Visit note: survey boat for a start-up

I spent Tuesday with a young firm that surveys lakes, lagoons and river mouths for water agencies. It needs a small uncrewed electric survey catamaran that follows a planned course by itself, or is steered from the bank. Its first users are waiting for this season and will ask for changes, so the first boats must come soon and later ones may differ. After that it wants about ten a year.

What they need:
- 15 kg of instruments in a dry space of at least 480 x 370 x 220 mm, swapped at the water's edge without tools.
- The instruments' centre of gravity may lie 100 mm fore or aft of the middle. The boat must still float level.
- 2 knots for two hours on one charge, fully loaded.
- Work among weed, and land on gravel. Draught at most 150 mm with the sounder raised.
- Their echo sounder (47 mm across, M12 stem) at least 350 mm under water. Touching a shoal at 2 knots must not end the survey.
- At most 1.7 m long and 1.7 m wide, and 0.9 m high with aerials up, to fit their van. It must come apart by hand.
- At most 25 kg without instruments, for two people to carry.
- Electronics dry to IP67, in rain, sun and brackish water.
- Radio range of 500 m on licence-free European bands.
- A person beside the boat, or the pilot, can stop the drive even if the autopilot hangs. A lost signal stops it too.
- One hole in a hull must not sink it.

We have our own machine, sheet-metal and welding shop, and regular suppliers for castings, mouldings, printed parts, composites, coated textiles, springs, electronics, gears and surface finishing.

The designer's answer:

**Weed, shallows and the hulls**

The boat will weigh about 20 kg and carry 15. I budget 18.5 kg, but adding up the pieces gives about 21, so I size with 36 kg afloat.

Propulsion comes first. A 100 mm water screw could hide behind each hull within the 150 mm draught and would need much less power, but it would turn in the very layer where the weed is. I put two propellers in the air and accept the larger batteries. Unequal thrust steers, so there is no rudder either.

For the hulls I compare a moulded laminate with inflatable fabric. A hull of 180 mm diameter and 1,450 mm length has 0.82 m² of skin. In 2 mm glass laminate that is about 3 kg, and it needs a mould before the first boat. In 0.8 mm coated fabric the whole float comes to about 1.2 kg, is cut from flat patterns that can change next month, and gives way on gravel. Fabric wins. The nose rises 15° through two flat-cut cones. A rubbing strip protects the keel, and a PVC stern cap, vacuum formed in one simple tool, closes the tube.

Each float must displace 18 litres. Over some 1.15 m of wetted length that is 157 cm² of section, which a 180 mm tube reaches at about 110 mm draught. A 150 mm tube would be nine-tenths under. A fabric cone parts each float into two chambers.

**Thrust, and a guard round the blades**

A 330 mm propeller at 6,200 rpm takes 0.28 N m, or 182 W at the shaft. Ideal thrust is (2 x 1.2 x 0.0855 x 182²)^(1/3) = 19 N. I count on 14 N from each until it is measured. A 490 rpm/V outrunner gives 9.55/490 = 0.0195 N m per amp, so 15 A covers the lasting torque and 20 A the 0.39 N m peak. No gearbox is needed. Two 4 x 9 mm ball bearings carry the shaft, and the rear one takes the thrust.

Each propeller turns in a duct of 350 mm bore, with 10 mm round the blades. The ducts stand straight over the floats, 1,076 mm apart, and clear the payload case by about 30 mm. At twenty ducts a year, spinning 0.8 mm aluminium over one chuck suits better than pressing. The sheet is floppy at its flared mouth, so an 8 mm tube hoop is welded behind it. Eight M4 rods hang the duct from the square arm that holds the motor. A nut on each side of the wall lets them push as well as pull.

The arm sits on a post of 20 x 20 x 2 mm tube. A hand pushing sideways with 300 N at axle height puts 300 x 266 = 80 N m into the post's foot. With 1 mm wall that would be about 195 MPa beside its drain hole, close to the yield of 304 steel, about 210 MPa, and the same push at the duct's mouth twists the post as well. Nobody may lift the boat by its ducts. Since somebody will, the posts have 2 mm wall: 195 x 459/787 = 114 MPa, for about 0.3 kg more. At the mouth, 300 x 185 = 55 N m of twist raises that to about 136 MPa.

The thrust line is about 410 mm above the water. At 28 N this pitches the bow down by some 2°, which adds up to 20 mm of draught there.

**A deck that can be levelled**

The deck carries about 25 kg. At 2 g that is 490 N. With the instruments 100 mm forward, the fore cross member takes about two-thirds, so each end carries 163 N on a lever of 306 mm: 50 N m, or 115 MPa in 20 x 20 x 1 mm tube. Aluminium of 2 mm wall would be a third lighter, but would run at 64 MPa beside welds softened to about 70. I take 304 tube throughout: sawn, TIG welded and passivated. The ends of the cross members slope down 12.5° to the side rails, which lifts the payload case about 200 mm clear of the loaded waterline.

Instruments 100 mm off centre move the boat's balance by 15 x 100/36 = 42 mm. Ballast would eat into the 25 kg, so I move the floats instead. A wing screw through each trim bracket picks one of five holes at 25 mm pitch, up to 50 mm either way. Brackets and feet are printed in nylon. The four saddles, printed in ASA, stop the floats rolling.

**A sounder that meets the shoal**

A rigid pole fails. At 2 knots the boat carries 0.5 x 36 x 1.03² = 19 J, and a 25 x 1 mm steel tube stores less than 1 J before it bends for good. So the pole hinges at the stern. Two springs hold it forward against a pin with 2 x 70 N x 62 mm = 8.7 N m, while I reckon the drag at 2 knots at about 3 N m. A shoal swings it aft and the springs return it. The same pin, put through the pole's lever, locks it up under the deck.

**Dry boxes and a dead drive**

Both cases are bought watertight ones, since a moulding tool makes no sense for ten. The payload case has 540 x 410 x 250 mm inside. Four sprung draw latches pull 70 N each, 280 N together, against the 196 N that the loaded case weighs, so it stays on even upside down. Plates on the deck guide it into place.

Two 14.8 V, 16 Ah packs hold 474 Wh. At an estimated 170 W, two hours take 340 Wh, or 72%. They lie strapped on an aluminium tray, which also spreads the speed controllers' heat. Each pack has its own fuse and ideal diode.

A stop button in the control case's aft wall and a radio relay lie in series, and hold the drive's supply switch shut. Either one cuts the motors without asking the autopilot. A separate isolator cuts the drives and the electronics.

The motor cables leave through glands, follow the middle cross member and climb the posts. A sealed plug on each of that member's sloping ends lets the side frame come away. The sounder's cable runs inside the pole. Motors, propellers, controllers, radios, latches, valves and seals are all bought.

**Putting it together**

The deck and the two side frames are welded in jigs, then bolted together. Each motor goes into its arm, then two lower rods, the duct, and the other six rods from outside. A disc on the shaft centres the duct while its nuts are tightened. The tray is fitted out on the bench. Propellers go on only after the stop button and relay have been checked; then come pole, floats and payload case. For the van, wing screws free the floats, and four wing nuts and two wing screws free the side frames. A straight key reaches the motor's screws past the arm, so a motor changes with its duct in place.

**Against the brief**

- Payload, dry space and swap by hand: met, 15 kg, with about 530 x 400 x 250 mm clear of the nuts inside the walls.
- Level trim: not shown as drawn. With feet 68 and 411 mm aft of the floats' middle, the boat with its load centred would balance 174 mm aft of that middle, while the floats' lift has its centre at 122 mm. Those 52 mm would use up the floats' 50 mm, and instruments 100 mm aft would leave the stern low. So the feet are glued 50 mm further forward on the floats, at 18 and 361 mm, which sets these further aft. That leaves 52 - 50 = 2 mm, or 5 with the floats' own weight (2.4 x 50/36 = 3 mm). Instruments 100 mm aft take 42 + 5 mm, and 3 more as the floats move again: all of the holes' 50 mm. So the feet must go some 5 mm further forward still. My weights may be wrong by more than that, so the loaded frame must be balanced on a bar before the feet are glued. Between two holes up to 12.5 mm stays: 4.4 N m, or under 1°, where the thrust's 11.5 N m gives 2°.
- 2 knots for two hours: to be tested. The 170 W is an estimate for open ducts. Guards could take the two hours from 72% of the packs to 95%, which cold or aged packs won't give, so larger packs or coarser guards must be settled before release.
- Draught: met, about 110 mm level and 130 mm at full thrust.
- Weed and gravel: nothing turns under water, and the keel has its strip. Wear to be tested.
- Sounder depth: met, about 400 mm with the boat empty and more when loaded.
- Shoal strike: to be tested.
- Size: met, 1,451 mm long wherever the floats are trimmed, 1,491 wide and 806 high with the whip aerial.
- Taken apart by hand: met.
- 25 kg: met on the estimate of 21 + 0.3 for the posts' 2 mm wall + about 1 for the guards still to come = 22.3, which adds some 3 mm of draught. To be weighed.
- IP67: to be tested, since I drill both cases, though every hole is sealed. How hot the closed control case gets in the sun must be worked out.
- 500 m of radio: to be tested, on 868 MHz and 2.4 GHz, both licence-free in Europe.
- Independent stop: met by the circuit, whose relay also opens when the signal is lost. To be proved on each boat.
- One hole: by calculation it does not sink, which is still to be tested. With any one chamber gone, about 49 litres of float remain for 37 kg. But the damaged float keeps only some 17 litres, all at one end, and has 19 kg to carry, so a loaded boat heels and pitches until its payload case helps to float it.
- First boats soon: only the stern cap and the duct need a forming tool of their own. The date isn't shown: it hangs on the guards and on suppliers' lead times, still to be asked.

One danger I can't accept: the ducts are open in front, with the blades about 45 mm behind the mouth, so the drive must be stopped before anyone reaches near. Safe ducts are a need that I still miss. Each duct needs a screwed-on wire guard at both ends, too fine for fingers to reach the blades. As close as the mouth is, its rings may stand only some 8 mm apart. In 1.5 mm wire they close 1.5/9.5 = 16% of the way, and with their ribs I reckon that the two guards take a third of the jet's pressure. The same thrust then asks for a third more power: 340 x 1.33 = 452 Wh, or 95% of the packs. A guard that stands further off may be coarser and costs less. Its distance, its fixing round the post, the arm and the motor cable, and its cost in thrust have to be worked out and tried. The model that follows lacks the guards, and that holds up its release.

Weak spots that stay open: the ducts catch the wind, and holding a line in a breeze is untested. The wind's force must first be worked out against the propellers' 28 N. 304 steel will pit if it isn't rinsed after salt water: either the buyer agrees to rinse, or the frame must be 316.

design.py (build123d, millimetres) builds the pieces and their assembly, and ends with product, the parts list, where each made piece names the folder of its shop programs. Its other words: bodies: what moves as one, the first standing still; joins: how the copies of a body hold; joints: a tree, each at 0 in the pose drawn; stops: copies that meet at the end of a range; followers: pushed along until they touch; springs: their two ends; cables: drawn only; order: each copy with the way it comes from, and how far; show: about six seconds of the product at work; carries: the load of its use; yearly: how many are made in a year; spec: the ratings, loads, sizes and flows of such a product; drives: what moves each axis; tools: tool points with their payload; balances: it walks, flies, swims or balances. Part 1 of 4:

FILE: design.py
"""DEVSS survey catamaran: two inflatable floats, a stainless tube frame, two ducted air propellers, two sealed cases.
x points aft, y to starboard, z up from the floats' keels."""
from functools import cache
from math import acos, asin, atan2, cos, degrees, hypot, pi, radians, sin, sqrt, tan
from types import SimpleNamespace

from build123d import *


PORT, STARBOARD = -1, 1
SIDES = (PORT, STARBOARD)

# Floats
FLOAT_Y, FLOAT_R = 538, 90
FLOAT_AFT = 50  # the floats' middle from the frame's origin, at the middle trim hole: it brings their lift under the loaded boat's balance
SKIN, TAPE_T = 0.8, 0.5  # neoprene-coated polyester, and its inside tape
BOW_X, STERN_X = -725, 725
KNEE_X, NOSE_BLEND = -374, 104  # where the nose's axis leaves the tube's; half the length of the blend
NOSE_RISE, NOSE_TAPER = 15, 10.5
KNEE_SEAMS = 3  # the blend is two flat-cut cones between tube and nose, which the air rounds out
TAPE_W, STRIP_W, STRIP_T = 40, 40, 1.5  # every seam is a butt with tape inside; the keel's has a strip outside too
BULKHEAD_X, BULKHEAD_DEPTH, BULKHEAD_TIP_R = 70, 160, 20
STERN_SEAM_X, STERN_SHOULDER, END_CORNER = 682, 24, 8
STERN_LAP, STERN_WALL, STERN_DRAFT = 16, 1.2, 1  # the tube's end inside the cap's skirt
TUBE_X1 = STERN_SEAM_X + STERN_LAP
STERN_R = FLOAT_R + STERN_WALL + STERN_LAP * tan(radians(STERN_DRAFT))
FLOAT_Z = FLOAT_R + STRIP_T
CAP_STEPS = ((67, 11), (59, 23), (46, 32))  # tip cap: diameter, and how far it reaches from the mouth
CAP_SOCKET, CAP_DIMPLE_D, CAP_DIMPLE = 9, 10, 6
CAP_HOLLOW = (52, 20)  # diameter, and depth from the mouth
VALVE_SEATS = ((-22, 30), (190, 46))  # x, and degrees above the inboard side
VALVE_D, VALVE_H, VALVE_HOLE = 60, 4.5, 30
DOUBLER_D = 90

# Frame
TUBE, WALL, POST_WALL, TUBE_R = 20, 1, 2, 2  # square 304 tube; the duct posts are thicker, as somebody will lift the boat by its ducts
PLATE = 2
CORNER_T, CORNER_GAP, BEND_R = 2.5, 0.5, 2.5  # the gap keeps the bracket's bend off the rail's edge
VENT = 3  # vents and drains in welded tubes
RAIL_Z = 242
RAIL_TOP = RAIL_Z + TUBE / 2
SADDLE_XS, SADDLE_W = (-84, 562), 60
PLUG_HEAD = 3
RAIL_X0, RAIL_X1 = SADDLE_XS[0] - SADDLE_W / 2 + PLUG_HEAD, SADDLE_XS[1] + SADDLE_W / 2 - PLUG_HEAD
BRACKET_XS, TRIM_PITCH, TRIM_HOLES, TRIM_HOLE = (68, 411), 25, 5, 6.5
POST_X = 325
CROSS_XS = (SADDLE_XS[0] - 14, POST_X, SADDLE_XS[1] + 14)
DECK_TOP, KNEE_Y, STRUT_ANGLE = 313, 244, 12.5
DECK_Z = DECK_TOP - TUBE / 2
LUG_W, LUG_H, LUG_T = 22, 26, CORNER_T + CORNER_GAP
STRUT_END_Y = FLOAT_Y - TUBE / 2 - LUG_T
STRUT_L = (STRUT_END_Y - KNEE_Y) / cos(radians(STRUT_ANGLE))
BEARER_Y = 232
BEARER_LS = tuple(b - a - TUBE for a, b in zip(CROSS_XS, CROSS_XS[1:]))
CORNER_TOP, CORNER_DROP, CORNER_HOLE = 20, 25, 7
WAVE_T = 0.5  # wave washers keep the wing nuts and middle screws from shaking loose
BRACE_ANGLE, BRACE_RUN = 30, 84
BRACE_L = BRACE_RUN / cos(radians(BRACE_ANGLE))
SHELF_TUBE, SHELF_Y, SHELF_TOP = 15, 138, 422
SHELF_X0, SHELF_X1 = POST_X - 12, 612
LEG_L = SHELF_TOP - SHELF_TUBE - DECK_TOP
KEEPER_XS, KEEPER_T, KEEPER_REACH = (-42, 126), 3, 54
KEEPER_ROOT, KEEPER_HORN, KEEPER_LIP = 18, 8, 3
CLAW_SEAT, CLAW_NOTCH = -3, (43.5, 48.5)  # where the claw bears on the keeper: its height, and from where to where
STOP_PLAY, STOP_FACE, STOP_H, STOP_W = 1, 16, 24, 10  # the payload case's fore and aft stops; above their face they lead it in
FORE_STOP_Y = 204  # between a latch's ribs; turned round, the case would stand on its hinge ribs here
WELD_NUT_HOLE, WELD_NUT_COLLAR = 8, 0.75  # DIN 929 M6

# Saddles, feet and trim brackets; heights from the float's axis
SADDLE_TOP, SADDLE_FOOT = (20, RAIL_TOP - FLOAT_Z), (97, 31)
SADDLE_STEP = SADDLE_TOP[1] - CORNER_DROP - 1  # the inboard wing ends under the strut
SADDLE_WALL, SADDLE_COLUMN, POCKET_LOW = 3, 9, 77
WING_GAP, CRADLE_Z = 5, 74  # below the cradle the wings stand off the float, by more than a valve's height
SLEEVE_D, SLEEVE_HOLE = 8, 8.2  # steel sleeves take the preload of the bolts through tubes, saddles and the control case's floor
SADDLE_FLOOR, SADDLE_PLATE = 10, (22, 10)  # from the rail down to the plate under the corner bolt's head
COVER_T, COVER_LEDGE, COVER_SCREW = 1.5, 1.2, (36, 104)
FOOT_L, FOOT_HALF, FOOT_TOP = 90, 52, 96
FOOT_LUG = (36, 12, 29)
BRACKET_L, BRACKET_W, BRACKET_EAR_R, BRACKET_EAR_W = 76, 68, 18, 38
BRACKET_BOLT_Z, TRIM_Z = 115, RAIL_Z - FLOAT_Z
BRACKET_BOLT_FACE, TRIM_FACE, TRIM_NUT_FACE = 27.5, 22, 18.5

# Drives
AXIS_Z = 518
POST_L = AXIS_Z - TUBE / 2 - RAIL_TOP
MOTOR_X, MOTOR_D, MOTOR_L, MOTOR_PCD = 219, 48, 26, 35  # MOTOR_X: its mounting face; 4 x M3 on 35, which a straight key reaches past arm and post
HUB_FLANGE, HUB_STEM = (43, 4), (17.6, 90)  # diameter, and how far aft of the motor it ends
HUB_WAIST = (11, 21, 72)  # diameter, from and to
ARM_X0, ARM_X1 = MOTOR_X + HUB_FLANGE[1], POST_X + TUBE / 2
SPOKES = [(x, turn) for x in (231, 299) for turn in (0, 90)]  # pairs of opposite spokes: x, and degrees from level
SPOKE_ROOT, SPOKE_L, SPOKE_HOLE = 3, 180, 4.5  # M4 rods in A4-80; a nut each side of the duct's wall lets them push as well as pull
DUCT_NUT = (9, 0.8, 4.5)  # its flange's diameter and thickness, and its height
DUCT_R, DUCT_T, DUCT_X1, DUCT_STRAIGHT = 175, 0.8, 311, 117  # inner radius, sheet, aft edge
FLARE_R, FLARE_ANGLE, DUCT_CURL = 68, 52, 2
# A tube behind the mouth keeps it round: the blades' 10 of room is used up by 780 N on the rim at a spoke, or 375 N between two; the post gives at 460.
HOOP_R, HOOP_D, HOOP_WALL, HOOP_ARC = 202, 8, 1, 359.8
EDGE_W, EDGE_DEPTH, EDGE_BACK, MOUTH_TRIM_D = 7.5, 7, 3, 12  # rubber edge trims
PROP_R, PROP_PITCH, PROP_HUB, PROP_SCREWS, PROP_POSE = 165, 140, (22, 6), 12, 19  # 13 x 5.5 inch
BLADE = ((6, 15, 5, 0), (20, 19, 4.4, 11), (36, 28, 3.6, 21), (52, 33, 3.1, None), (70, 33, 2.7, None), (90, 30, 2.4, None),
         (110, 26, 2.1, None), (130, 22, 1.8, None), (150, 16, 1.5, None), (PROP_R, 9, 1.2, None))  # radius, chord, thickness, angle at the root

# Cases; sizes from the middle of the underside, ribs from the wall
PAYLOAD = SimpleNamespace(x=45, z=DECK_TOP, half_x=210, half_y=280, wall=4, corner=32, foot=14, crown=22, seam=217, top=272, rib=6,
                          proud=36, latch_y=192, latch_w=34, handle_ys=(72, 93, 114), handle_z=122, handle_r=10, handle_drop=24, valve_z=158,
                          top_ribs=(6, 42, 10, 242), pads=(145, 190, 40))
CONTROL = SimpleNamespace(x=509, z=SHELF_TOP, half_x=120, half_y=170, wall=3, corner=26, foot=14, crown=16, seam=144, top=183, rib=4,
                          proud=23, latch_y=120, latch_w=26, handle_ys=(54, 68, 82), handle_z=108, handle_r=7, handle_drop=16, valve_z=108,
                          top_ribs=(2, 58, 10, 138), pads=(60, 120, 24))
RIM, RIM_H, LID_RIM_H, TOP_RIB_H = 10, 14, 10, 3
RUNNER, LID_BEAD = (3, 1.5), (2, 19)  # ribs from the stacking pads to the lid's edges: width, height; along the control lid's front: thickness, above the seam
SIDE_PROUD, SIDE_LUG_XS = 25, (66, 80)
LATCH_IN, LATCH_UP, LATCH_PIN_D = 7, 8, 4  # the latch's pin: in from the ribs' edge, above the seam
LATCH_PLAY, PIN_PRESS = 1.6, 0.08  # between the base's ribs; of the pins in their holes
LATCH_LIP, LATCH_BOSS = (0.5, 1.5), 2  # the lip that the hook bears on lies outboard of the pin, so the gasket pulls the latch shut
RIM_RIB_X, RIM_RIB_Y, RIM_RIB_L, RIM_LUG_X, LABEL_BED = 160, 238, 52, 140, (-155, 46, 70)
HINGE_OUT, HINGE_R, HINGE_W, HINGE_PIN_D, HINGE_PIN_L, LID_OPEN = 17, 6.5, 20, 5, 40, 100
DRAW_SCREW_X, DRAW_SCREW_Z, DRAW_T, DRAW_W, DRAW_EAR_R = 14, 62, 1.5, 19, 4
DRAW_PIVOT, DRAW_PIN = (35, 10), (56, 7)  # up from the case's underside, out from its wall: the claw's pull passes 3 inside the pivot, past centre
DRAW_RIVET, DRAW_BASE, DRAW_BACK = 3, (28, 84), 68  # the base runs from and to; the lever's back begins above the stirrup's swing
# The claw is an M4 eye bolt, which hangs in its stirrup on a spring of 18 N/mm. It pulls 70 N, and 18 to 125 over its 3 of travel either way;
# past that its nut stands on the stirrup. Screwing it in or out takes up 2 more either way
CLAW_WIRE, CLAW_EYE, CLAW_TOP, CLAW_TRAVEL = 3, (9, 27), 54, 3  # the eye's width and length, to the middle of its wire
CLAW_SPRING, CLAW_SPRING_L = (1.6, 9), (24, 20)  # wire and outer diameter; free and fitted
STIRRUP_W, STIRRUP_GAP, STIRRUP_FLOOR = 8, 9.6, 29.5
CATCH_PIVOT, CATCH_T, CATCH_SLOT, CATCH_BARB, CATCH_OPEN = (76, 5), 3, (73.5, 83.5), 1.7, 12  # the safety catch, through the lever's back
LATCH_SEAL, SCREW_SEAL = (4.6, 6, 9), (5.7, 7.4, 10)  # bonded seals M4 and M5: the lip's bore, the ring's bore and rim
DATA_AT = (110, 130)  # payload case, aft wall: y and z
ANTENNA_X, ANTENNA_Y, ANTENNA_BOSS, DOME_X = 90, 148, 5, 72

# Inside the control case
MOUNT_X, TRAY_GAP, SEAL_T, SEAL_FREE = 50, 5, 1, 1.2  # a seal's free thickness is 1.2 times its gap
TRAY, TRAY_CORNER, TRAY_NOTCH = (212, 304, 2), 40, (60, 18)
BOARD_WINDOW, PACK_WINDOWS = (68, 116), [(-67, 24), (0, 50), (67, 24)]  # cut out of the tray; under the packs: x and length
TRAY_Z, CLINCH_HOLE = CONTROL.wall + TRAY_GAP, 4.2
TRAY_TOP = TRAY_Z + TRAY[2]
BATTERY, BATTERY_Y, BATTERY_PAD_T = (173, 45, 74), 100, 2  # 4S 16 Ah pack, on edge
STRAP_X, STRAP_W, STRAP_T = 40, 20, 1.2
ESC, ESC_X, ESC_Y, ESC_EAR = (60, 30, 14), -48, 38, 20
BOARD, BOARD_X, BOARD_POST = (96, 128, 1.6), 52, 8
BOARD_HOLES = [(i * (BOARD[0] / 2 - 5), j * (BOARD[1] / 2 - 5)) for i in (-1, 1) for j in (-1, 1)]
BOARD_Z = TRAY_TOP + BOARD_POST
PACK_PLUGS, DRIVE_PLUGS = [(36, s * 44) for s in SIDES], [(-36, s * 44) for s in SIDES]  # on the board
SWITCH_PADS, PILOT_PLUG, LOOP_PLUGS, XT60_PITCH = [(16, 0), (4, 0)], (-6, -57), [(0, 50), (0, 40)], 7.2
PACK_FUSES, DRIVE_FUSES = [(25, s * 36) for s in SIDES], [(-25, s * 36) for s in SIDES]  # MAXI blades in Keystone 3555-2 holders, made for 40 A and more
FUSE_PINS, FUSE_HOLE = (-14.75, -6.35, 6.35, 14.75), 3.9
DECK, DECK_X, DECK_POST, DECK_SLOT = (96, 144, 2), -57, 50, (76, 8, 28)  # a slot each side of the autopilot: length, width and y
DECK_HOLES = [(i * (DECK[0] / 2 - 6), j * (DECK[1] / 2 - 6)) for i in (-1, 1) for j in (-1, 1)]
PILOT_Z = TRAY_TOP + DECK_POST + DECK[2]
PAD, RADIO_Y = (40, 22, 3), 46
RECEIVER_XY, MODEM_XY, RELAY_XY = (DECK_X + 23, -RADIO_Y), (DECK_X, RADIO_Y), (DECK_X - 25, -RADIO_Y)
PILOT, MODEM, RECEIVER, RELAY, GNSS = (81, 50, 16), (57, 30, 13), (47, 27, 13), (40, 22, 16), (50, 14)
GNSS_PLATE, DOME_STUD, LOCK_NUT_H = (28, 2), 18, 5
GLAND_Y, GLAND_Z, SOUNDER_SOCKET, SWITCH_Z = 84, 28, (32, 72), 90
BUTTON_YZ, BUTTON_D, BUTTON_STROKE, BUTTON_BEZEL, BUTTON_DEPTH = (44, 111), 30, 4, 9, 24  # the stop button, in the aft wall
FLOOR_HOLE, FLOOR_SEAL = 11, 20  # the sleeves stand 1.5 clear: the floor grows in the sun
PHASE_PLUG, PHASE_PLUG_X, PHASE_PLUG_Z = (8.4, 20.7, 32), -102, 70  # an MR60 pair, upright between pack and wall

# The motor cables part on the middle struts, where the side frames come off
DRIVE_CABLE, COUPLING_D, COUPLING_RUN, SOCKET_L, PLUG_L, COUPLING_THREAD = 8, 20, 65, 35, 55, (16, 10)

# Sensor pole, stowed under the deck
# One lock pin through the cheeks holds it stowed, by its lever. Lowered, it is drawn forward against the same pin, which is then its stop at plumb:
# two springs hold it there with 8.7 N m, where the drag asks 3.1 at 2 knots and 5.9 at full throttle. A shoal swings it aft, and the springs bring it back
# from any angle; the disc springs' 1.1 N m of friction damps the return. The tube would yield at 94 N m.
POLE_D, POLE_WALL, POLE_L, POLE_TAIL = 25, 1, 540, 21  # the short tail leaves the sounder's cable room to bend past the stern cross member
POLE_PLUMB, POLE_SWING = 90, 167.8
BUFFER_H = 4
PIVOT_X, PIVOT_Z = CROSS_XS[2] + 44, DECK_TOP - TUBE - BUFFER_H - POLE_D / 2
PIVOT_BORE, PIVOT_HOLE, PIVOT_BOLT, PIVOT_SHANK = 8.1, 8.4, 60, 38
HEAD_D, HEAD_W, HEAD_RELIEF, HEAD_PRESS, HEAD_EDGE = 44, 32, (26, 0.5), 0.1, 0.5
DISC, DISC_FITTED, DISCS = (8.2, 16, 0.4), 0.55, 3  # DIN 2093 C 16, 0.9 high when free, 150 N as fitted; three in series each side
LEVER_T, LEVER_W, LEVER_DROOP, LEVER_R, LEVER_EYE = 3, 14, 42, 115, 22
SHOE, LOCK_D, LOCK_DROP, LOCK_LUG_R = (30, 12, 2.5), 8, 41, 11
LOCK_AT = (-POLE_D / 2 - SHOE[2] - LOCK_D / 2, -LOCK_DROP)  # from the pivot, aft and up
CHEEK_Y = HEAD_W / 2 + PLATE  # the cheeks' outer faces
LOCK_GRIP, LOCK_L = 40, 48  # a stock grip, with room to spare over the welded cheeks
LOCK_HANDLE, LOCK_BALL, LOCK_OUT = (15, 22), (3, 0.9), 90  # the ball: its diameter, and how far it stands out
LANYARD_AT, LANYARD_HOLE = (-33, -8), 3
CRANK_R, CRANK_D, CRANK_GROOVE, CRANK_END, SPRING_Y = 64, 8, (6, 3), 5, 58  # the pin that the springs pull on; they pass outside the lock pin's handle
SPRING_LUG_W, SPRING_HOLE, SPRING_RISE = 12, 4, 6  # the springs' fore ends, above the pivot: stowed, they pull almost through it
SPRING_WIRE, SPRING_D, SPRING_COILS, SPRING_FREE = 2, 18, 72, 165  # 0.47 N/mm: each pulls 36 N stowed, 70 plumb and 96 right aft
MOUNT_SCREW_X = 13
MOUNT_SPIGOT, MOUNT_HEAD, MOUNT_BORE, MOUNT_THREAD = (22.6, 26), (47, 22), 10.2, 28
SOUNDER_L, SOUNDER_STEM, POLE_CABLE_Z = 42, 24, 8.5

# Travel of the hand-worked joints, to where they meet their stops
TRIM_RANGE = (-51.4, 77)
LATCH_OPEN, DRAW_OPEN = 36.8, 117
HANDLE_RANGES = ((-10, 100), (-11, 104))

LOW = (Align.CENTER, Align.CENTER, Align.MIN)
HIGH = (Align.CENTER, Align.CENTER, Align.MAX)
X, Y, Z = Vector(1, 0, 0), Vector(0, 1, 0), Vector(0, 0, 1)
CUT = Mode.SUBTRACT


def outline(plane, points):
    """A flat face through points of that plane."""
    return Face(Wire.make_polygon([plane.from_local_coords((u, v, 0)) for u, v in points]))


def at(origin, z_dir=Z, x_dir=None):
    """The place whose z and x axes point these ways."""
    z_dir = Vector(z_dir)
    return Plane(origin, x_dir=x_dir or (Y if abs(z_dir.X) > 0.9 else X), z_dir=z_dir).location


def turned(points):
    """A half section (radius, z), to be revolved about z."""
    return outline(Plane.XZ, points)


# ---------------------------------------------------------------- floats

NOSE_AXIS = Vector(-cos(radians(NOSE_RISE)), 0, sin(radians(NOSE_RISE)))
CAP_MOUTH = (KNEE_X - BOW_X) / cos(radians(NOSE_RISE)) - CAP_STEPS[-1][1] - 5  # along the nose's axis from the knee
CAP_PLANE = Plane(Vector(KNEE_X, 0, 0) + NOSE_AXIS * CAP_MOUTH, x_dir=Y, z_dir=NOSE_AXIS)


def cone_r(along):
    """Radius of the nose's cone, so far along its axis from the knee."""
    return FLOAT_R / cos(radians(NOSE_TAPER)) - along * tan(radians(NOSE_TAPER))


def knee_ball(s, t):
    """Centre and radius of the ball that two neighbouring panels both touch; s and t are their shares of the blend."""
    return Vector(KNEE_X, 0, 0) + (X * (1 - s) * (1 - t) + NOSE_AXIS * s * t) * NOSE_BLEND, FLOAT_R - s * t * NOSE_BLEND * sin(radians(NOSE_TAPER))


def panel_cone(k):
    """Panel k, from the tube (0) to the nose: its axis, pointing forward from the centre of a ball that it touches, that ball's radius, and its half angle."""
    t = k / KNEE_SEAMS
    way = -X * (1 - t) + NOSE_AXIS * t
    centre, ball = knee_ball(t, t)
    return SimpleNamespace(plane=Plane(centre, x_dir=Y, z_dir=way), ball=ball, taper=asin(t * sin(radians(NOSE_TAPER)) / way.length))


PANELS = [panel_cone(k) for k in range(KNEE_SEAMS + 1)]


def girth_seam(k, inset=0.0):
    """The plane at the aft end of panel k, facing forward; the one past the nose lies on the tip cap's floor."""
    if k == 0:
        return Plane((TUBE_X1, 0, 0), z_dir=-X)
    if k > KNEE_SEAMS:
        return CAP_PLANE.offset(CAP_SOCKET)
    centre, ball = knee_ball((k - 1) / KNEE_SEAMS, k / KNEE_SEAMS)
    aft, fore = PANELS[k - 1:k + 1]
    normal = aft.plane.z_dir / cos(aft.taper) + fore.plane.z_dir / cos(fore.taper)
    return Plane(centre + normal * (ball - inset) * (tan(aft.taper) + tan(fore.taper)) / normal.length**2, x_dir=Y, z_dir=normal)


def panel_form(k, inset, mitred_at=0.0):
    """Panel k's cone between its seams, as a solid so far under the float's face."""
    panel = PANELS[k]
    z0, z1 = (panel.plane.to_local_coords(girth_seam(k + end).origin).Z + (2 * end - 1) * FLOAT_R / 2 for end in (0, 1))
    radius = lambda z: (panel.ball - inset) / cos(panel.taper) - z * tan(panel.taper)
    with BuildPart() as form:
        revolve(outline(Plane(panel.plane.origin, x_dir=Y, z_dir=Y.cross(panel.plane.z_dir)), [(0, z0), (radius(z0), z0), (radius(z1), z1), (0, z1)]),
                Axis(panel.plane.origin, panel.plane.z_dir))
        split(bisect_by=girth_seam(k, mitred_at), keep=Keep.TOP)
        split(bisect_by=girth_seam(k + 1, mitred_at), keep=Keep.BOTTOM)
    return form.part


def panel_skin(k):
    outer, inner = panel_form(k, 0), panel_form(k, SKIN)
    with BuildPart() as skin:
        add(outer)
        add(inner, mode=CUT)
    return skin.part


def float_layer(outer, inner):
    """A layer over all panels, from so far under the float's face to so far."""
    forms = [[panel_form(k, inset, inset) for k in range(KNEE_SEAMS + 1)] for inset in (outer, inner)]
    with BuildPart() as hollow:
        add(forms[1])
    with BuildPart() as layer:
        add(forms[0])
        add(hollow.part, mode=CUT)
    return layer.part


def make_aft_knee_panel():
    return panel_skin(1)


def make_fore_knee_panel():
    return panel_skin(2)


def make_nose_panel():
    return panel_skin(KNEE_SEAMS)


def valve_way(side, rise):
    return Vector(0, -side * cos(radians(rise)), sin(radians(rise)))


def float_tube(side):
    skin = panel_skin(0)
    with BuildPart() as tube:
        add(skin)
        with Locations(*[at(X * x + valve_way(side, rise) * FLOAT_R, valve_way(side, rise)) for x, rise in VALVE_SEATS]):
            Cylinder(VALVE_HOLE / 2, 12, mode=CUT)
    return tube.part


def make_port_float_tube():
    return float_tube(PORT)


def make_starboard_float_tube():
    return float_tube(STARBOARD)


@cache
def stern_form(inset):
    """The stern cap's drafted skirt and shallow dome along z, as a solid so far under its face."""
    depth, lean = STERN_X - STERN_SEAM_X, tan(radians(STERN_DRAFT))
    with BuildPart() as form:
        with BuildSketch(Plane.XZ) as half:
            ball = (STERN_R**2 + (depth - STERN_SHOULDER) ** 2) / (2 * (depth - STERN_SHOULDER))
            with Locations((0, depth - ball)):
                Circle(ball - inset)
            Polygon((0, 0), (STERN_R - inset, 0), (STERN_R - inset - depth * lean, depth), (0, depth), align=None, mode=Mode.INTERSECT)
            fillet(half.vertices().filter_by(lambda v: v.X > 1 and v.Y > 1), END_CORNER - inset)
        revolve(axis=Axis.Z)
    return form.part


def make_stern_cap():  # glued over the tube's end, so that the air presses the seam shut
    outer, inner = stern_form(0), stern_form(STERN_WALL)
    with BuildPart() as cap:
        add(outer)
        add(inner, mode=CUT)
    return cap.part


# The bulkhead is a deep cone, which turns over when the bow chamber is the emptier. At 0.25 bar its rim pulls 1.2 N/mm,
# 23 degrees off the wall, on a tape each side
BORE_R = FLOAT_R - SKIN
BULKHEAD_TAPER = atan2(BORE_R - BULKHEAD_TIP_R, BULKHEAD_DEPTH)
BULKHEAD_SLANT = BULKHEAD_DEPTH / cos(BULKHEAD_TAPER)
BULKHEAD_AT = at((BULKHEAD_X, 0, 0), X)


def on_bulkhead(run, inset):
    """So far down its slant from the rim, and so far under its aft face, as (radius, z)."""
    return BORE_R - run * sin(BULKHEAD_TAPER) - inset * cos(BULKHEAD_TAPER), run * cos(BULKHEAD_TAPER) - inset * sin(BULKHEAD_TAPER)


def make_bulkhead():
    with BuildPart() as cone:
        revolve(turned([on_bulkhead(0, 0), on_bulkhead(BULKHEAD_SLANT, 0), on_bulkhead(BULKHEAD_SLANT, SKIN), on_bulkhead(0, SKIN)]), Axis.Z)
    return cone.part


def keel_zone(width, x0, x1):
    """All that lies under the float's axis, so wide, between two places along it."""
    tip = girth_seam(KNEE_SEAMS + 1).origin + NOSE_AXIS * TAPE_W
    with BuildPart() as zone:
        extrude(outline(Plane.XZ, [(tip.X, tip.Z), (KNEE_X, 0), (STERN_X, 0), (STERN_X, -2 * FLOAT_R), (tip.X, -2 * FLOAT_R)]), width / 2, both=True)
        with Locations((x0, 0, 0)):
            Box(x1 - x0, 2 * width, 4 * FLOAT_R, align=(Align.MIN, Align.CENTER, Align.CENTER), mode=Mode.INTERSECT)
    return zone.part


def make_bow_tape():  # keel, girth seams and the bulkhead's fore side; the lengths overlap where they meet and are drawn as one
    layer, lap = float_layer(SKIN, SKIN + TAPE_T), TAPE_W / 2
    keel = keel_zone(TAPE_W, BOW_X, BULKHEAD_X - lap)
    with BuildPart() as seams:
        add(keel)
        with Locations(*[girth_seam(k + 1) for k in range(KNEE_SEAMS)]):
            Box(3 * FLOAT_R, 3 * FLOAT_R, TAPE_W)
    with BuildPart() as rim:
        revolve(turned([(BORE_R, -lap), on_bulkhead(0, 0), on_bulkhead(0, SKIN), on_bulkhead(lap, SKIN), on_bulkhead(lap, SKIN + TAPE_T),
                        on_bulkhead(0, SKIN + TAPE_T), (BORE_R - TAPE_T, -2), (BORE_R - TAPE_T, -lap)]), Axis.Z)
    with BuildPart() as tape:
        add(layer & seams.part)
        add(BULKHEAD_AT * rim.part)
    return tape.part


def make_stern_tape():  # keel, and the bulkhead's aft side, seam and tip; the lengths overlap where they meet and are drawn as one
    layer, lap = float_layer(SKIN, SKIN + TAPE_T), TAPE_W / 2
    keel, seam = keel_zone(TAPE_W, BULKHEAD_X + lap, TUBE_X1), keel_zone(TAPE_W, BULKHEAD_X, TUBE_X1)
    with BuildPart() as wrap:
        revolve(turned([(BORE_R, lap), on_bulkhead(0, 0), on_bulkhead(BULKHEAD_SLANT, 0), (0, BULKHEAD_DEPTH), (0, BULKHEAD_DEPTH + TAPE_T),
                        (BULKHEAD_TIP_R + TAPE_T * 2 / 3, BULKHEAD_DEPTH + TAPE_T), (BORE_R - TAPE_T, TAPE_T / tan(BULKHEAD_TAPER / 2)), (BORE_R - TAPE_T, lap)]), Axis.Z)
    with BuildPart() as bare:
        with Locations(BULKHEAD_AT * Pos(0, 0, lap)):
            Cylinder(BORE_R - 2, BULKHEAD_DEPTH - 2 * lap, align=LOW)
        add(seam, mode=CUT)
    with BuildPart() as tape:
        add(BULKHEAD_AT * wrap.part)
        add(bare.part, mode=CUT)
        add(layer & keel)
    return tape.part


def make_keel_strip():  # from cap to cap; it takes the wear of beaching
    layer, keel = float_layer(-STRIP_T, 0), keel_zone(STRIP_W, BOW_X, STERN_SEAM_X)
    with BuildPart() as strip:
        add(layer & keel)
        split(bisect_by=CAP_PLANE, keep=Keep.BOTTOM)
    return strip.part


def make_valve_doubler():  # a round patch that lies in the tube's curve
    middle = FLOAT_R - 1.5 * SKIN
    with BuildPart() as patch:
        with BuildSketch(Plane.YZ):
            Circle(FLOAT_R - SKIN)
            Circle(FLOAT_R - 2 * SKIN, mode=CUT)
        extrude(amount=DOUBLER_D, both=True)
        with BuildSketch():
            with BuildLine():
                Spline([(DOUBLER_D / 2 * cos(a), middle * sin(DOUBLER_D / 2 * sin(a) / middle)) for a in (k * pi / 12 for k in range(24))], periodic=True)
            make_face()
            Circle(VALVE_HOLE / 2, mode=CUT)
        extrude(amount=FLOAT_R, mode=Mode.INTERSECT)
    return patch.part


def make_inflation_valve():  # cap and flap are drawn as one with the base
    """A low valve whose base follows the tube; z runs out from the float's axis."""
    with BuildPart() as valve:
        for d, height in ((VALVE_D - 14, VALVE_H), (VALVE_D, VALVE_H / 2)):
            with BuildPart():
                Cylinder(d / 2, 2 * FLOAT_R, align=LOW)
                Cylinder(FLOAT_R + height, 2 * VALVE_D, rotation=(0, 90, 0), mode=Mode.INTERSECT)
        Cylinder(FLOAT_R, 2 * VALVE_D, rotation=(0, 90, 0), mode=CUT)
        with Locations((0, 0, FLOAT_R + 1)):
            Cylinder(VALVE_HOLE / 2 - 0.5, 24, align=HIGH)
        with Locations((0, 0, FLOAT_R - 6)):
            Cylinder(VALVE_HOLE / 2 - 3, 24, align=HIGH, mode=CUT)
        with BuildSketch(Plane.XY.offset(FLOAT_R - 3)):
            Circle(VALVE_HOLE / 2 - 3)
            Rectangle(VALVE_HOLE, 4, mode=CUT)  # the cap's grip
        extrude(amount=10, mode=CUT)
    return valve.part


CAP_BORE = [(cone_r(CAP_MOUTH + z) + 0.1, z) for z in (0, CAP_SOCKET + 0.1)]
CAP_EDGE = 2


def make_tip_cap():
    (d1, z1), (d2, z2), (d3, z3) = CAP_STEPS
    with BuildPart() as cap:
        revolve(turned([(0, CAP_BORE[1][1]), *CAP_BORE[::-1], (d1 / 2, 0), (d1 / 2, z1), (d2 / 2, z1), (d2 / 2, z2), (d3 / 2, z2), (d3 / 2, z3), (0, z3)]), Axis.Z)
        fillet([e for e in cap.edges().filter_by(GeomType.CIRCLE) if any(hypot(e.radius - d / 2, e.arc_center.Z - z) < 0.01 for d, z in CAP_STEPS)], CAP_EDGE)
        with Locations((0, 0, z3)):
            Cylinder(CAP_DIMPLE_D / 2, CAP_DIMPLE, align=HIGH, mode=CUT)
        Cylinder(CAP_HOLLOW[0] / 2, CAP_HOLLOW[1], align=LOW, mode=CUT)
    return cap.part


def make_float_foot():
    edge = sqrt(FLOAT_R**2 - FOOT_HALF**2)
    length, width, height = FOOT_LUG
    with BuildPart() as foot:
        with BuildSketch(Plane.XY.offset(edge)):
            RectangleRounded(FOOT_L, 2 * FOOT_HALF + 4, 6)
        with BuildSketch(Plane.XY.offset(FOOT_TOP)):
            RectangleRounded(BRACKET_L + 2, BRACKET_W + 2, 6)
        loft()
        Cylinder(FLOAT_R, 2 * FOOT_L, rotation=(0, 90, 0), mode=CUT)
        with Locations((0, 0, edge + 2.5)):
            Box(2 * FOOT_L, 3 * FOOT_HALF, 10, align=HIGH, mode=CUT)  # no feather edge
        with BuildSketch(Plane.XZ) as lug:
            with Locations((0, FOOT_TOP)):
                Rectangle(length, height, align=(Align.CENTER, Align.MIN))
            chamfer(lug.vertices().group_by(Axis.Y)[-1], 9)
            with Locations((0, BRACKET_BOLT_Z)):
                Circle(5.4 / 2, mode=CUT)
        extrude(amount=width / 2, both=True)
    return foot.part


def bracket_body(inset):
    """The trim bracket's tapered block, so far under its faces."""
    with BuildPart() as block:
        with BuildSketch(Plane.XZ):
            reach, rise = BRACKET_L / 2, TRIM_Z - FOOT_TOP
            lean = asin(reach / hypot(reach, rise)) - asin(BRACKET_EAR_R / hypot(reach, rise))
            r, foot = BRACKET_EAR_R - inset, reach - inset / cos(lean)
            with BuildLine():
                Polyline((-r * cos(lean), TRIM_Z + r * sin(lean)), (-foot, FOOT_TOP), (foot, FOOT_TOP), (r * cos(lean), TRIM_Z + r * sin(lean)))
                ThreePointArc((r * cos(lean), TRIM_Z + r * sin(lean)), (0, TRIM_Z + r), (-r * cos(lean), TRIM_Z + r * sin(lean)))
            make_face()
        extrude(amount=BRACKET_W, both=True)
        low, high, top = BRACKET_W / 2 - inset, BRACKET_EAR_W / 2 - inset, TRIM_Z + BRACKET_EAR_R
        extrude(outline(Plane.YZ, [(-low, FOOT_TOP), (low, FOOT_TOP), (high, top), (-high, top)]), BRACKET_L, both=True, mode=Mode.INTERSECT)
    return block.part


def make_trim_bracket():
    outer, inner = bracket_body(0), bracket_body(2.5)
    length, width, height = FOOT_LUG
    floor = TRIM_Z - TUBE / 2 - 0.2
    with BuildPart() as hollow:  # open underneath
        add(inner)
        with Locations((0, 0, floor - 4)):
            Box(2 * BRACKET_L, 2 * BRACKET_W, 50, align=LOW, mode=CUT)
        with Locations((0, 0, FOOT_TOP)):
            Box(length + 6, width + 6, 60, align=LOW, mode=CUT)
        with Locations(at((0, 0, BRACKET_BOLT_Z), Y)):
            Cylinder(8, BRACKET_W, mode=CUT)
    with BuildPart() as bracket:
        add(outer)
        fillet([e for e in bracket.edges() if e.center().Z > FOOT_TOP + 1 and abs(e.center().Y) > 1], 3)
        add(hollow.part, mode=CUT)
        with Locations((0, 0, floor)):
            Box(BRACKET_L, TUBE + 0.6, 40, align=LOW, mode=CUT)
        with Locations((0, 0, FOOT_TOP)):
            Box(length + 0.6, width + 0.6, height + 0.5, align=LOW, mode=CUT)
        for z, d in ((BRACKET_BOLT_Z, 5.4), (TRIM_Z, TRIM_HOLE)):
            with Locations(at((0, 0, z), Y)):
                Cylinder(d / 2, BRACKET_W, mode=CUT)
        with Locations(*[at((0, s * BRACKET_BOLT_FACE, BRACKET_BOLT_Z), Y * s) for s in SIDES], at((0, TRIM_FACE, TRIM_Z), Y)):
            Cylinder(7, 10, align=LOW, mode=CUT)  # spot faces
        with BuildSketch(Plane(at((0, -TRIM_NUT_FACE, TRIM_Z), -Y))):
            RegularPolygon(10.2 / 2, 6, major_radius=False)  # ISO 7040 M6 nut, set in epoxy
        extrude(amount=15, mode=CUT)
    return bracket.part


# ---------------------------------------------------------------- saddles (y points outboard)

def wing_y(z, inset=0.0):
    """The saddle's flank at that height, so far under its face."""
    (y0, z0), (y1, z1) = SADDLE_TOP, SADDLE_FOOT
    slope = (y1 - y0) / (z0 - z1)
    return y0 + slope * (z0 - z) - inset * hypot(1, slope)


def wing_pocket(grow):
    """Outline of the pocket in the outboard wing, in the plane across the float."""
    inset = SADDLE_WALL - grow
    top, low, inner = SADDLE_STEP - inset, POCKET_LOW - grow, SADDLE_COLUMN - grow
    with BuildSketch() as pocket:
        Polygon((inner, low), (wing_y(low, inset), low), (wing_y(top, inset), top), (inner, top), align=None)
        Circle(FLOAT_R + inset, mode=CUT)
        fillet(pocket.vertices(), 1.5 + grow)
    return pocket.sketch


def make_saddle():
    pocket, recess = wing_pocket(0), wing_pocket(COVER_LEDGE)
    (top_y, top), (foot_y, foot_z) = SADDLE_TOP, SADDLE_FOOT
    seat, face = top - TUBE, Plane.YZ.offset(SADDLE_W / 2)
    with BuildPart() as saddle:
        with BuildSketch(Plane.YZ) as section:
            Polygon((0, 0), (foot_y, foot_z), (top_y, top), (TUBE / 2 + 0.2, top), (TUBE / 2 + 0.2, seat), (0.3 - TUBE / 2, seat), (0.3 - TUBE / 2, SADDLE_STEP),
                    (-wing_y(SADDLE_STEP), SADDLE_STEP), (-foot_y, foot_z), align=None)
            Circle(FLOAT_R, mode=CUT)
            with BuildSketch(mode=CUT):
                Circle(FLOAT_R + WING_GAP)
                Rectangle(4 * FLOAT_R, 2 * CRADLE_Z, mode=Mode.INTERSECT)
            fillet([v for v in section.vertices() if abs(v.X) > 30 and abs(v.Y - CRADLE_Z) > 1], 2)
        extrude(amount=SADDLE_W / 2, both=True)
        with BuildSketch(face):
            add(pocket)
            with Locations(COVER_SCREW):
                Circle(3.6, mode=CUT)
            mirror(about=Plane.YZ)
        extrude(amount=SADDLE_WALL - SADDLE_W, mode=CUT)
        with BuildSketch(face):
            add(recess)
            mirror(about=Plane.YZ)
        extrude(amount=-COVER_T, mode=CUT)
        with BuildSketch(face):
            with Locations(*[(s * COVER_SCREW[0], COVER_SCREW[1]) for s in SIDES]):
                Circle(2.3 / 2)
        extrude(amount=-14, mode=CUT)
        with BuildSketch(Plane.XY.offset(seat - SADDLE_FLOOR + 0.2)):  # holds the plate, and the head of the ISO 4017 M6 corner bolt
            end, side = SADDLE_PLATE[0] / 2 + 0.5, SADDLE_PLATE[1] / 2 + 0.2
            Polygon((-end, -side), (end, -side), (end + side, 0), (end, side), (-end, side), align=None)
        extrude(amount=-seat, mode=CUT)
        with BuildSketch():
            bore = SLEEVE_D / 2 + 0.15
            Circle(bore)
            Rectangle(bore, bore, rotation=-45, align=Align.MIN)  # a roof that prints without support
        extrude(amount=top, mode=CUT)
    return saddle.part


def make_saddle_cover():
    plate = wing_pocket(COVER_LEDGE - 0.3)
    with BuildPart() as cover:
        with BuildSketch():
            add(plate)
            with Locations(COVER_SCREW):
                Circle(3.2 / 2, mode=CUT)
        extrude(amount=COVER_T / 2, both=True)
    return cover.part


# ---------------------------------------------------------------- frame tubes, each along x from 0

def cut(length, start=0, end=0, size=TUBE, wall=WALL, holes=()):
    """A sawn tube: mitres in degrees; holes as (x, the face drilled from, diameter, through both walls)."""
    return SimpleNamespace(length=length, start=start, end=end, size=size, wall=wall, holes=holes)


TRIM_XS = [x + TRIM_PITCH * (k - TRIM_HOLES // 2) for x in BRACKET_XS for k in range(TRIM_HOLES)]
CUTS = {
    "Side rail": cut(RAIL_X1 - RAIL_X0, holes=[*[(x - RAIL_X0, Y, TRIM_HOLE, True) for x in (*TRIM_XS, POST_X - 32)], (POST_X - RAIL_X0, Y, SLEEVE_HOLE, True),
                                               *[(x - RAIL_X0, way, d, False) for x in SADDLE_XS for way, d in ((Z, TRIM_HOLE), (-Z, SLEEVE_HOLE))]]),
    "Crossbar": cut(2 * KNEE_Y, -STRUT_ANGLE / 2, STRUT_ANGLE / 2),
    "Strut": cut(STRUT_L, -STRUT_ANGLE / 2, -STRUT_ANGLE, holes=[(STRUT_L - 20, -Y, VENT, False)]),
    "Fore bearer": cut(BEARER_LS[0], holes=[(BEARER_LS[0] / 2, -Z, VENT, False)]),
    "Aft bearer": cut(BEARER_LS[1], holes=[(BEARER_LS[1] / 2, -Z, VENT, False)]),
    "Duct post": cut(POST_L, wall=POST_WALL, holes=[(10, -Z, VENT, False)]),
    "Motor arm": cut(ARM_X1 - ARM_X0, holes=[(x - ARM_X0, Z if turn else Y, SPOKE_HOLE, True) for x, turn in SPOKES]),
    "Post brace": cut(BRACE_L, BRACE_ANGLE - 90, BRACE_ANGLE, holes=[(45, -Y, VENT, False)]),
    "Shelf rail": cut(SHELF_X1 - SHELF_X0, size=SHELF_TUBE,
                      holes=[(CONTROL.x + s * MOUNT_X - SHELF_X0, way, d, False) for s in SIDES for way, d in ((Z, 8.5), (-Z, 6))]),
    "Shelf leg": cut(LEG_L, size=SHELF_TUBE, holes=[(10, -Z, VENT, False)]),
}


def square_tube(name):
    c = CUTS[name]
    with BuildPart() as tube:
        with BuildSketch(Plane.YZ.offset(-c.size)):
            RectangleRounded(c.size, c.size, TUBE_R)
            RectangleRounded(c.size - 2 * c.wall, c.size - 2 * c.wall, max(TUBE_R - c.wall, 0.5), mode=CUT)
        extrude(amount=c.length + 2 * c.size)
        split(bisect_by=Plane((0, 0, 0), z_dir=(1, -tan(radians(c.start)), 0)), keep=Keep.TOP)
        split(bisect_by=Plane((c.length, 0, 0), z_dir=(1, -tan(radians(c.end)), 0)), keep=Keep.BOTTOM)
        for x, way, d, through in c.holes:
            with Locations(at(X * x + way * c.size, way)):
                Cylinder(d / 2, c.size * (2 if through else 1), align=HIGH, mode=CUT)
    return tube.part


def make_side_rail():
    return square_tube("Side rail")


def make_crossbar():
    return square_tube("Crossbar")


def make_strut():
    return square_tube("Strut")


def make_fore_bearer():
    return square_tube("Fore bearer")


def make_aft_bearer():
    return square_tube("Aft bearer")


def make_duct_post():
    return square_tube("Duct post")


def make_motor_arm():
    return square_tube("Motor arm")


def make_post_brace():
    return square_tube("Post brace")


def make_shelf_rail():  # both are drilled in one jig once the deck is welded
    return square_tube("Shelf rail")


def make_shelf_leg():
    return square_tube("Shelf leg")


# ---------------------------------------------------------------- frame plates

def make_corner_bracket():
    """Hooks over the side rail; the origin is the middle of the rail's top, y points outboard."""
    with BuildPart() as bracket:
        with BuildSketch(Plane.YZ) as section:
            inner = -TUBE / 2 - CORNER_GAP
            outer = inner - CORNER_T
            Polygon((CORNER_TOP, 0), (CORNER_TOP, CORNER_T), (outer, CORNER_T), (outer, -CORNER_DROP), (inner, -CORNER_DROP), (inner, 0), align=None)
            fillet(section.vertices().sort_by_distance((outer, CORNER_T))[0], BEND_R + CORNER_T)
            fillet(section.vertices().sort_by_distance((inner, 0))[0], BEND_R)
        extrude(amount=SADDLE_W / 2, both=True)
        fillet(bracket.edges().filter_by(Axis.Z).group_by(Axis.Y)[-1], 2)
        Cylinder(CORNER_HOLE / 2, 3 * CORNER_T, mode=CUT)
    return bracket.part


def make_middle_lug():  # closes the middle strut and carries its weld nut
    with BuildPart() as lug:
        with BuildSketch():
            with Locations((0, -1.5)):
                RectangleRounded(LUG_W, LUG_H, 1.5)
            Circle(WELD_NUT_HOLE / 2, mode=CUT)
        extrude(amount=LUG_T)
    return lug.part


def make_keeper():
    """The hook that a draw latch pulls on, a plate on edge whose horn sets the case sideways; x points outboard from the bearer, y = 0 is the deck's top."""
    (near, far), lip, horn = CLAW_NOTCH, CLAW_SEAT - KEEPER_LIP, PAYLOAD.half_y - BEARER_Y - TUBE / 2 + 2
    with BuildPart() as keeper:
        with BuildSketch() as plate:
            Polygon((0, 0), (0, -KEEPER_ROOT), (near - 10, -KEEPER_ROOT / 2), (near, CLAW_SEAT), (far, CLAW_SEAT), (far, lip), (KEEPER_REACH, lip),
                    (KEEPER_REACH, KEEPER_HORN), (horn, KEEPER_HORN), (horn - KEEPER_HORN, 0), align=None)
            fillet(plate.vertices().group_by(Axis.X)[-1], 3)
        extrude(amount=KEEPER_T / 2, both=True)
    return keeper.part


STOP_HORN = [(0, STOP_FACE), (STOP_W - 4, STOP_H), (STOP_W, STOP_H)]


def make_fore_stop():  # reaches forward from the crossbar, under the case; x points forward from its face, y = 0 is the deck's top
    root = PAYLOAD.x - PAYLOAD.half_x - STOP_PLAY - CROSS_XS[0] + TUBE / 2
    with BuildPart() as stop:
        with BuildSketch() as plate:
            Polygon((root, -TUBE_R), (root, TUBE_R - TUBE), (STOP_W, -TUBE_R - STOP_W + 2), *STOP_HORN[::-1], (0, -TUBE_R), align=None)
            fillet(plate.vertices().group_by(Axis.X)[-1], 3)
        extrude(amount=KEEPER_T / 2, both=True)
    return stop.part


def make_aft_stop():  # stands on the bearer; x points aft from its face
    with BuildPart() as stop:
        with BuildSketch() as plate:
            Polygon((0, 0), (2 * STOP_W, 0), *STOP_HORN[::-1], align=None)
            fillet(plate.vertices().group_by(Axis.Y)[-1], 2)
        extrude(amount=KEEPER_T / 2, both=True)
    return stop.part


def make_pole_cheek():  # about the pivot, x aft and y up
    bar_x, bar_y, corner = CROSS_XS[2] + TUBE / 2 - PIVOT_X, DECK_TOP - TUBE - PIVOT_Z, 2
    with BuildPart() as cheek:
        with BuildSketch():
            Circle(HEAD_D / 2 + 1)
            with Locations((bar_x - TUBE + 2 * corner, bar_y - corner), (bar_x - corner, bar_y + TUBE - 2 * corner)):
                Circle(corner)
            with Locations(LOCK_AT):
                Circle(LOCK_LUG_R)
            make_hull()
            with Locations((bar_x, bar_y)):
                Rectangle(2 * TUBE, 2 * TUBE, align=(Align.MAX, Align.MIN), mode=CUT)
            with Locations((0, 0), LOCK_AT):
                Circle(PIVOT_HOLE / 2, mode=CUT)
            with Locations(LANYARD_AT):
                Circle(LANYARD_HOLE / 2, mode=CUT)
        extrude(amount=PLATE / 2, both=True)
    return cheek.part


def make_pole_lever():  # welded under the pole; its eye is worked from astern, by hand or on a line; about the pivot, x aft and y up
    way, clear, half = Vector(cos(radians(LEVER_DROOP)), -sin(radians(LEVER_DROOP))), HEAD_D / 2 + 2, LEVER_W / 2
    across, root, low = Z.cross(way), -clear - 2, -LOCK_DROP - LOCK_LUG_R
    knee = lambda y, side: ((-y * cos(radians(LEVER_DROOP)) + side * half) / sin(radians(LEVER_DROOP)), y)
    with BuildPart() as lever:
        with BuildSketch() as plate:
            Polygon((root, -POLE_D / 2), (root - 30, -POLE_D / 2), (root - 30, -POLE_D / 2 - 4), (LOCK_AT[0] - LOCK_LUG_R / 2, low), (LOCK_AT[0] + LOCK_LUG_R / 2, low),
                    (0, -clear - LEVER_W), knee(-clear - LEVER_W, -1), way * LEVER_R - across * half, way * LEVER_R + across * half, knee(-clear, 1), (root, -clear),
                    align=None)
            with Locations(way * LEVER_R):
                Circle(LEVER_EYE / 2 + 5)
            fillet(plate.vertices().filter_by(lambda v: v.Y < 1 - clear and abs(v.X) < 60), 4)
            with Locations(way * LEVER_R):
                Circle(LEVER_EYE / 2, mode=CUT)
            with Locations(LOCK_AT):
                Circle(PIVOT_HOLE / 2, mode=CUT)
        extrude(amount=LEVER_T / 2, both=True)
    return lever.part


def make_pole_shoe():  # welded on the pole, where it meets the lock pin
    return rounded_block(*SHOE, 2)


def make_spring_lug():  # hangs under the middle crossbar; about the spring's hole, y up
    with BuildPart() as lug:
        with BuildSketch():
            Circle(SPRING_LUG_W / 2)
            Rectangle(SPRING_LUG_W, DECK_TOP - TUBE - PIVOT_Z - SPRING_RISE, align=(Align.CENTER, Align.MIN))
            Circle(SPRING_HOLE / 2, mode=CUT)
        extrude(amount=KEEPER_T / 2, both=True)
    return lug.part


def make_saddle_plate():  # spreads the corner bolt's pull over the saddle's floor
    with BuildPart() as plate:
        with BuildSketch():
            RectangleRounded(*SADDLE_PLATE, 1.5)
            Circle(6.2 / 2, mode=CUT)
        extrude(amount=PLATE)
    return plate.part


# ---------------------------------------------------------------- sensor pole

POLE_HOLES = [(0, Y, 10, True), (CRANK_R, Y, CRANK_D + 0.1, True), (POLE_L - MOUNT_SCREW_X, Y, 3.4, True)]  # the pivot bolt runs in the head, and passes the tube clear


def make_sensor_pole():
    with BuildPart() as pole:
        with BuildSketch(Plane.YZ.offset(-POLE_TAIL)):
            Circle(POLE_D / 2)
            Circle(POLE_D / 2 - POLE_WALL, mode=CUT)
        extrude(amount=POLE_L + POLE_TAIL)
        for x, way, d, through in POLE_HOLES:
            with Locations(at(X * x + way * POLE_D, way)):
                Cylinder(d / 2, POLE_D * (2 if through else 1), align=HIGH, mode=CUT)
    return pole.part


def make_pole_cap():  # the sounder's cable passes it above the pivot
    with BuildPart() as cap:
        Cylinder(POLE_D / 2, PLUG_HEAD, align=LOW)
        chamfer(cap.edges().sort_by(Axis.Z)[-1], 1)
        Cylinder(POLE_D / 2 - POLE_WALL, 7, align=HIGH)
        with Locations((POLE_CABLE_Z, 0)):
            Cylinder(2, 20, mode=CUT)
    return cap.part


def make_pole_crank():  # welded through the pole; a spring's hook lies in each groove
    with BuildPart() as crank:
        Cylinder(CRANK_D / 2, 2 * (SPRING_Y + CRANK_END))
        chamfer(crank.edges().filter_by(GeomType.CIRCLE), HEAD_EDGE)
        with Locations(*[(0, 0, s * SPRING_Y) for s in SIDES]):
            Cylinder(CRANK_D, CRANK_GROOVE[1], mode=CUT)
            Cylinder(CRANK_GROOVE[0] / 2, CRANK_GROOVE[1])
    return crank.part


SPRING_ENDS = [(Vector(POST_X, s * SPRING_Y, PIVOT_Z + SPRING_RISE), Vector(PIVOT_X - CRANK_R, s * SPRING_Y, PIVOT_Z)) for s in SIDES]
SPRING_WAY = SPRING_ENDS[0][1] - SPRING_ENDS[0][0]
SPRING_L = SPRING_WAY.length - (SPRING_LUG_W + CRANK_D) / 2


def make_pole_spring():  # from its lug to the crank; coils and hooks are drawn as a tube
    return ring(SPRING_D - 2 * SPRING_WIRE, SPRING_D, SPRING_L)

BALL_Z, BALL_R = LOCK_GRIP + LOCK_BALL[0] / 2 - 0.2, (LOCK_D - LOCK_BALL[0]) / 2 + LOCK_BALL[1]


def make_lock_pin():  # z runs from its shoulder to its tip; the button in its handle lets the ball sink
    (handle_d, handle), (ball, rise) = LOCK_HANDLE, LOCK_BALL
    with BuildPart() as lock:
        revolve(turned([(0, -handle), (2.5, -handle), (2.5, 3 - handle), (handle_d / 2, 3 - handle), (handle_d / 2, 6 - handle), (4.5, 9 - handle), (4.5, -4), (6, -2),
                        (6, 0), (LOCK_D / 2, 0), (LOCK_D / 2, LOCK_L - 1), (LOCK_D / 2 - 1, LOCK_L), (0, LOCK_L)]), Axis.Z)
        with Locations(at((BALL_R, 0, BALL_Z), X)):
            Cylinder(ball / 2, rise, align=HIGH, mode=CUT)
        with Locations((BALL_R, 0, BALL_Z), (BALL_R - rise, 0, BALL_Z)):
            Sphere(ball / 2, rotation=(0, 90, 0), mode=CUT)
    return lock.part


def make_lock_ball():
    with BuildPart() as ball:
        Sphere(LOCK_BALL[0] / 2 - 0.02)
    return ball.part


def make_pole_head():  # the pivot's bearing and its damper: only the rims of its faces rub on the cheeks
    with BuildPart() as head:
        Cylinder(HEAD_D / 2, HEAD_W)
        chamfer(head.edges().filter_by(GeomType.CIRCLE), HEAD_EDGE)
        with Locations(*[at(Z * s * HEAD_W / 2, Z * s) for s in SIDES]):
            Cylinder(HEAD_RELIEF[0] / 2, HEAD_RELIEF[1], align=HIGH, mode=CUT)
        Cylinder(PIVOT_BORE / 2, HEAD_W, mode=CUT)
        Cylinder((POLE_D - HEAD_PRESS) / 2, HEAD_D, rotation=(0, 90, 0), mode=CUT)
    return head.part


MOUNT_PROFILE = [(MOUNT_HEAD[0] / 2, -MOUNT_HEAD[1]), (MOUNT_HEAD[0] / 2, 6 - MOUNT_HEAD[1]), (POLE_D / 2 + 1, 0), (MOUNT_SPIGOT[0] / 2, 0),
                 (MOUNT_SPIGOT[0] / 2, MOUNT_SPIGOT[1] - 1), (MOUNT_SPIGOT[0] / 2 - 1, MOUNT_SPIGOT[1])]


def make_sounder_mount():
    with BuildPart() as mount:
        revolve(turned([(MOUNT_BORE / 2, -MOUNT_HEAD[1]), *MOUNT_PROFILE, (MOUNT_BORE / 2, MOUNT_SPIGOT[1])]), Axis.Z)
        with Locations((0, 0, -MOUNT_HEAD[1])):
            Cylinder(12 / 2, MOUNT_THREAD, align=LOW, mode=CUT)  # M12 for the sounder's stem
        with Locations(at((0, 0, MOUNT_SCREW_X), Y)):
            Cylinder(3 / 2, POLE_D, mode=CUT)
    return mount.part


def make_echo_sounder():
    with BuildPart() as sounder:
        Cylinder(MOUNT_HEAD[0] / 2, SOUNDER_L, align=HIGH)
        fillet(sounder.edges().sort_by(Axis.Z)[0], 4)
        Cylinder(12 / 2, SOUNDER_STEM, align=LOW)
    return sounder.part


# ---------------------------------------------------------------- ducts and drives

def flare_point(r, angle):
    """On the bell mouth's arc of that radius, as (radius from the axis, z)."""
    return DUCT_R + FLARE_R - r * cos(radians(angle)), DUCT_STRAIGHT + r * sin(radians(angle))


def duct_section(grow=0.0):
    """The spun wall; z points forward from the aft edge."""
    with BuildSketch() as section:
        with BuildLine():
            for out in (-grow, DUCT_T + grow):
                CenterArc((DUCT_R - DUCT_CURL, DUCT_CURL), DUCT_CURL + out, -90, 90)
                Line((DUCT_R + out, DUCT_CURL), (DUCT_R + out, DUCT_STRAIGHT))
                CenterArc((DUCT_R + FLARE_R, DUCT_STRAIGHT), FLARE_R - out, 180, -FLARE_ANGLE)
            Line((DUCT_R - DUCT_CURL, grow), (DUCT_R - DUCT_CURL, -DUCT_T - grow))
            Line(flare_point(FLARE_R + grow, FLARE_ANGLE), flare_point(FLARE_R - DUCT_T - grow, FLARE_ANGLE))
        make_face()
    return section.sketch


def make_duct():
    section = duct_section()
    with BuildPart() as duct:
        with BuildSketch(Plane.XZ):
            add(section)
        revolve(axis=Axis.Z)
        with Locations(*[Rot(0, 0, turn) * at((0, 0, DUCT_X1 - x), X) for x, turn in SPOKES]):
            Cylinder(SPOKE_HOLE / 2, 3 * DUCT_R, mode=CUT)
    return duct.part


HOOP_ANGLE = degrees(acos((DUCT_R + FLARE_R - HOOP_R) / (FLARE_R - DUCT_T - HOOP_D / 2)))  # where it touches the flare's back
HOOP_Z = flare_point(FLARE_R - DUCT_T - HOOP_D / 2, HOOP_ANGLE)[1]


def make_mouth_hoop():  # rolled; the gap between its ends is the root of the weld that closes it
    with BuildPart() as hoop:
        with BuildSketch(Plane.XZ):
            with Locations((HOOP_R, 0)):
                Circle(HOOP_D / 2)
                Circle(HOOP_D / 2 - HOOP_WALL, mode=CUT)
        revolve(axis=Axis.Z, revolution_arc=HOOP_ARC)
        with Locations((0, HOOP_R, 0)):
            Cylinder(VENT / 2, HOOP_D, align=HIGH, mode=CUT)
    return hoop.part


def make_mouth_trim():  # a slit rubber tube round hoop and edge
    wall = duct_section()
    with BuildPart() as trim:
        with BuildSketch(Plane.XZ):
            with Locations(flare_point(FLARE_R - (DUCT_T + HOOP_D) / 2, HOOP_ANGLE)):
                Circle(MOUTH_TRIM_D / 2)
                Circle((HOOP_D + DUCT_T) / 2 + 0.1, mode=CUT)
            add(wall, mode=CUT)
        revolve(axis=Axis.Z)
    return trim.part


def make_tail_trim():  # a rubber channel
    wall = duct_section()
    with BuildPart() as trim:
        with BuildSketch(Plane.XZ):
            with Locations((DUCT_R + DUCT_T / 2, (EDGE_DEPTH - EDGE_BACK) / 2)):
                RectangleRounded(EDGE_W, EDGE_BACK + EDGE_DEPTH, 3)
            add(wall, mode=CUT)
        revolve(axis=Axis.Z)
    return trim.part


HUB_PROFILE = [(HUB_FLANGE[0] / 2, 0), (HUB_FLANGE[0] / 2, HUB_FLANGE[1]), (HUB_STEM[0] / 2, HUB_FLANGE[1]), (HUB_STEM[0] / 2, HUB_STEM[1] - 1),
               (HUB_STEM[0] / 2 - 1, HUB_STEM[1])]
MOTOR_HOLES = [(MOTOR_PCD / 2 * cos(radians(a)), MOTOR_PCD / 2 * sin(radians(a))) for a in (45, 135, 225, 315)]
HUB_TAPS = [(Z * (x - MOTOR_X) + way * end * HUB_STEM[0] / 2, way * -end) for x, turn in SPOKES for way in [Y if turn else X] for end in SIDES]  # mouth, way in
HUB_THREAD = 7


def make_motor_hub():  # slides into the arm as far as its flange; the spokes' nuts lock it there
    with BuildPart() as hub:
        revolve(turned([(0, 0), *HUB_PROFILE, (0, HUB_STEM[1])]), Axis.Z)
        d, start, end = HUB_WAIST
        revolve(turned([(d / 2, start), (HUB_STEM[0], start), (HUB_STEM[0], end), (d / 2, end)]), Axis.Z, mode=CUT)
        with Locations(*MOTOR_HOLES):
            Cylinder(3.4 / 2, HUB_FLANGE[1], align=LOW, mode=CUT)
        with Locations(*[at(mouth, way) for mouth, way in HUB_TAPS]):
            Cylinder(3.3 / 2, HUB_STEM[0] + 2, mode=CUT)
            Cylinder(4 / 2, 2 * HUB_THREAD, mode=CUT)
    return hub.part


def make_duct_nut():  # its serrated flange, at z = 0, bears on the duct
    flange_d, flange, height = DUCT_NUT
    body = hex_nut(4, 7, height)
    with BuildPart() as nut:
        add(body)
        Cylinder(flange_d / 2, flange, align=LOW)
        Cylinder(4 / 2, flange, align=LOW, mode=CUT)
    return nut.part


# The outrunner, z forward from its mounting face
STACK_R, STACK_Z, STACK_H, TEETH, POLES, SHAFT_D, BEARING_ZS = 20, 8, 10, 12, 14, 4, (3, 14)
TOOTH_W, BELL_WALL = 3.2, 2  # the iron that carries the magnets' flux


def make_motor_base():
    with BuildPart() as base:
        revolve(turned([(5.5, 0), (MOTOR_D / 2 - 4, 0), (MOTOR_D / 2, 3), (MOTOR_D / 2, 5), (6.5, 5), (6.5, 18), (4.5, 18), (4.5, 14), (3.8, 14), (3.8, 7), (4.5, 7),
                        (4.5, 3), (5.5, 3)]), Axis.Z)
        with Locations(*MOTOR_HOLES):
            Cylinder(3 / 2, 5, align=LOW, mode=CUT)
        with PolarLocations(16, 4):
            Cylinder(3, 5, align=LOW, mode=CUT)
    return base.part


def make_motor_stator():
    with BuildPart() as stator:
        with BuildSketch(Plane.XY.offset(STACK_Z)):
            Circle(STACK_R)
            Circle(STACK_R - 1.5, mode=CUT)
            with PolarLocations(STACK_R, TEETH, start_angle=180 / TEETH):
                Rectangle(5, 2, mode=CUT)
            with PolarLocations(13.5, TEETH):
                Rectangle(11, TOOTH_W)
            Circle(9)
            Circle(6.5, mode=CUT)
        extrude(amount=STACK_H)
    return stator.part
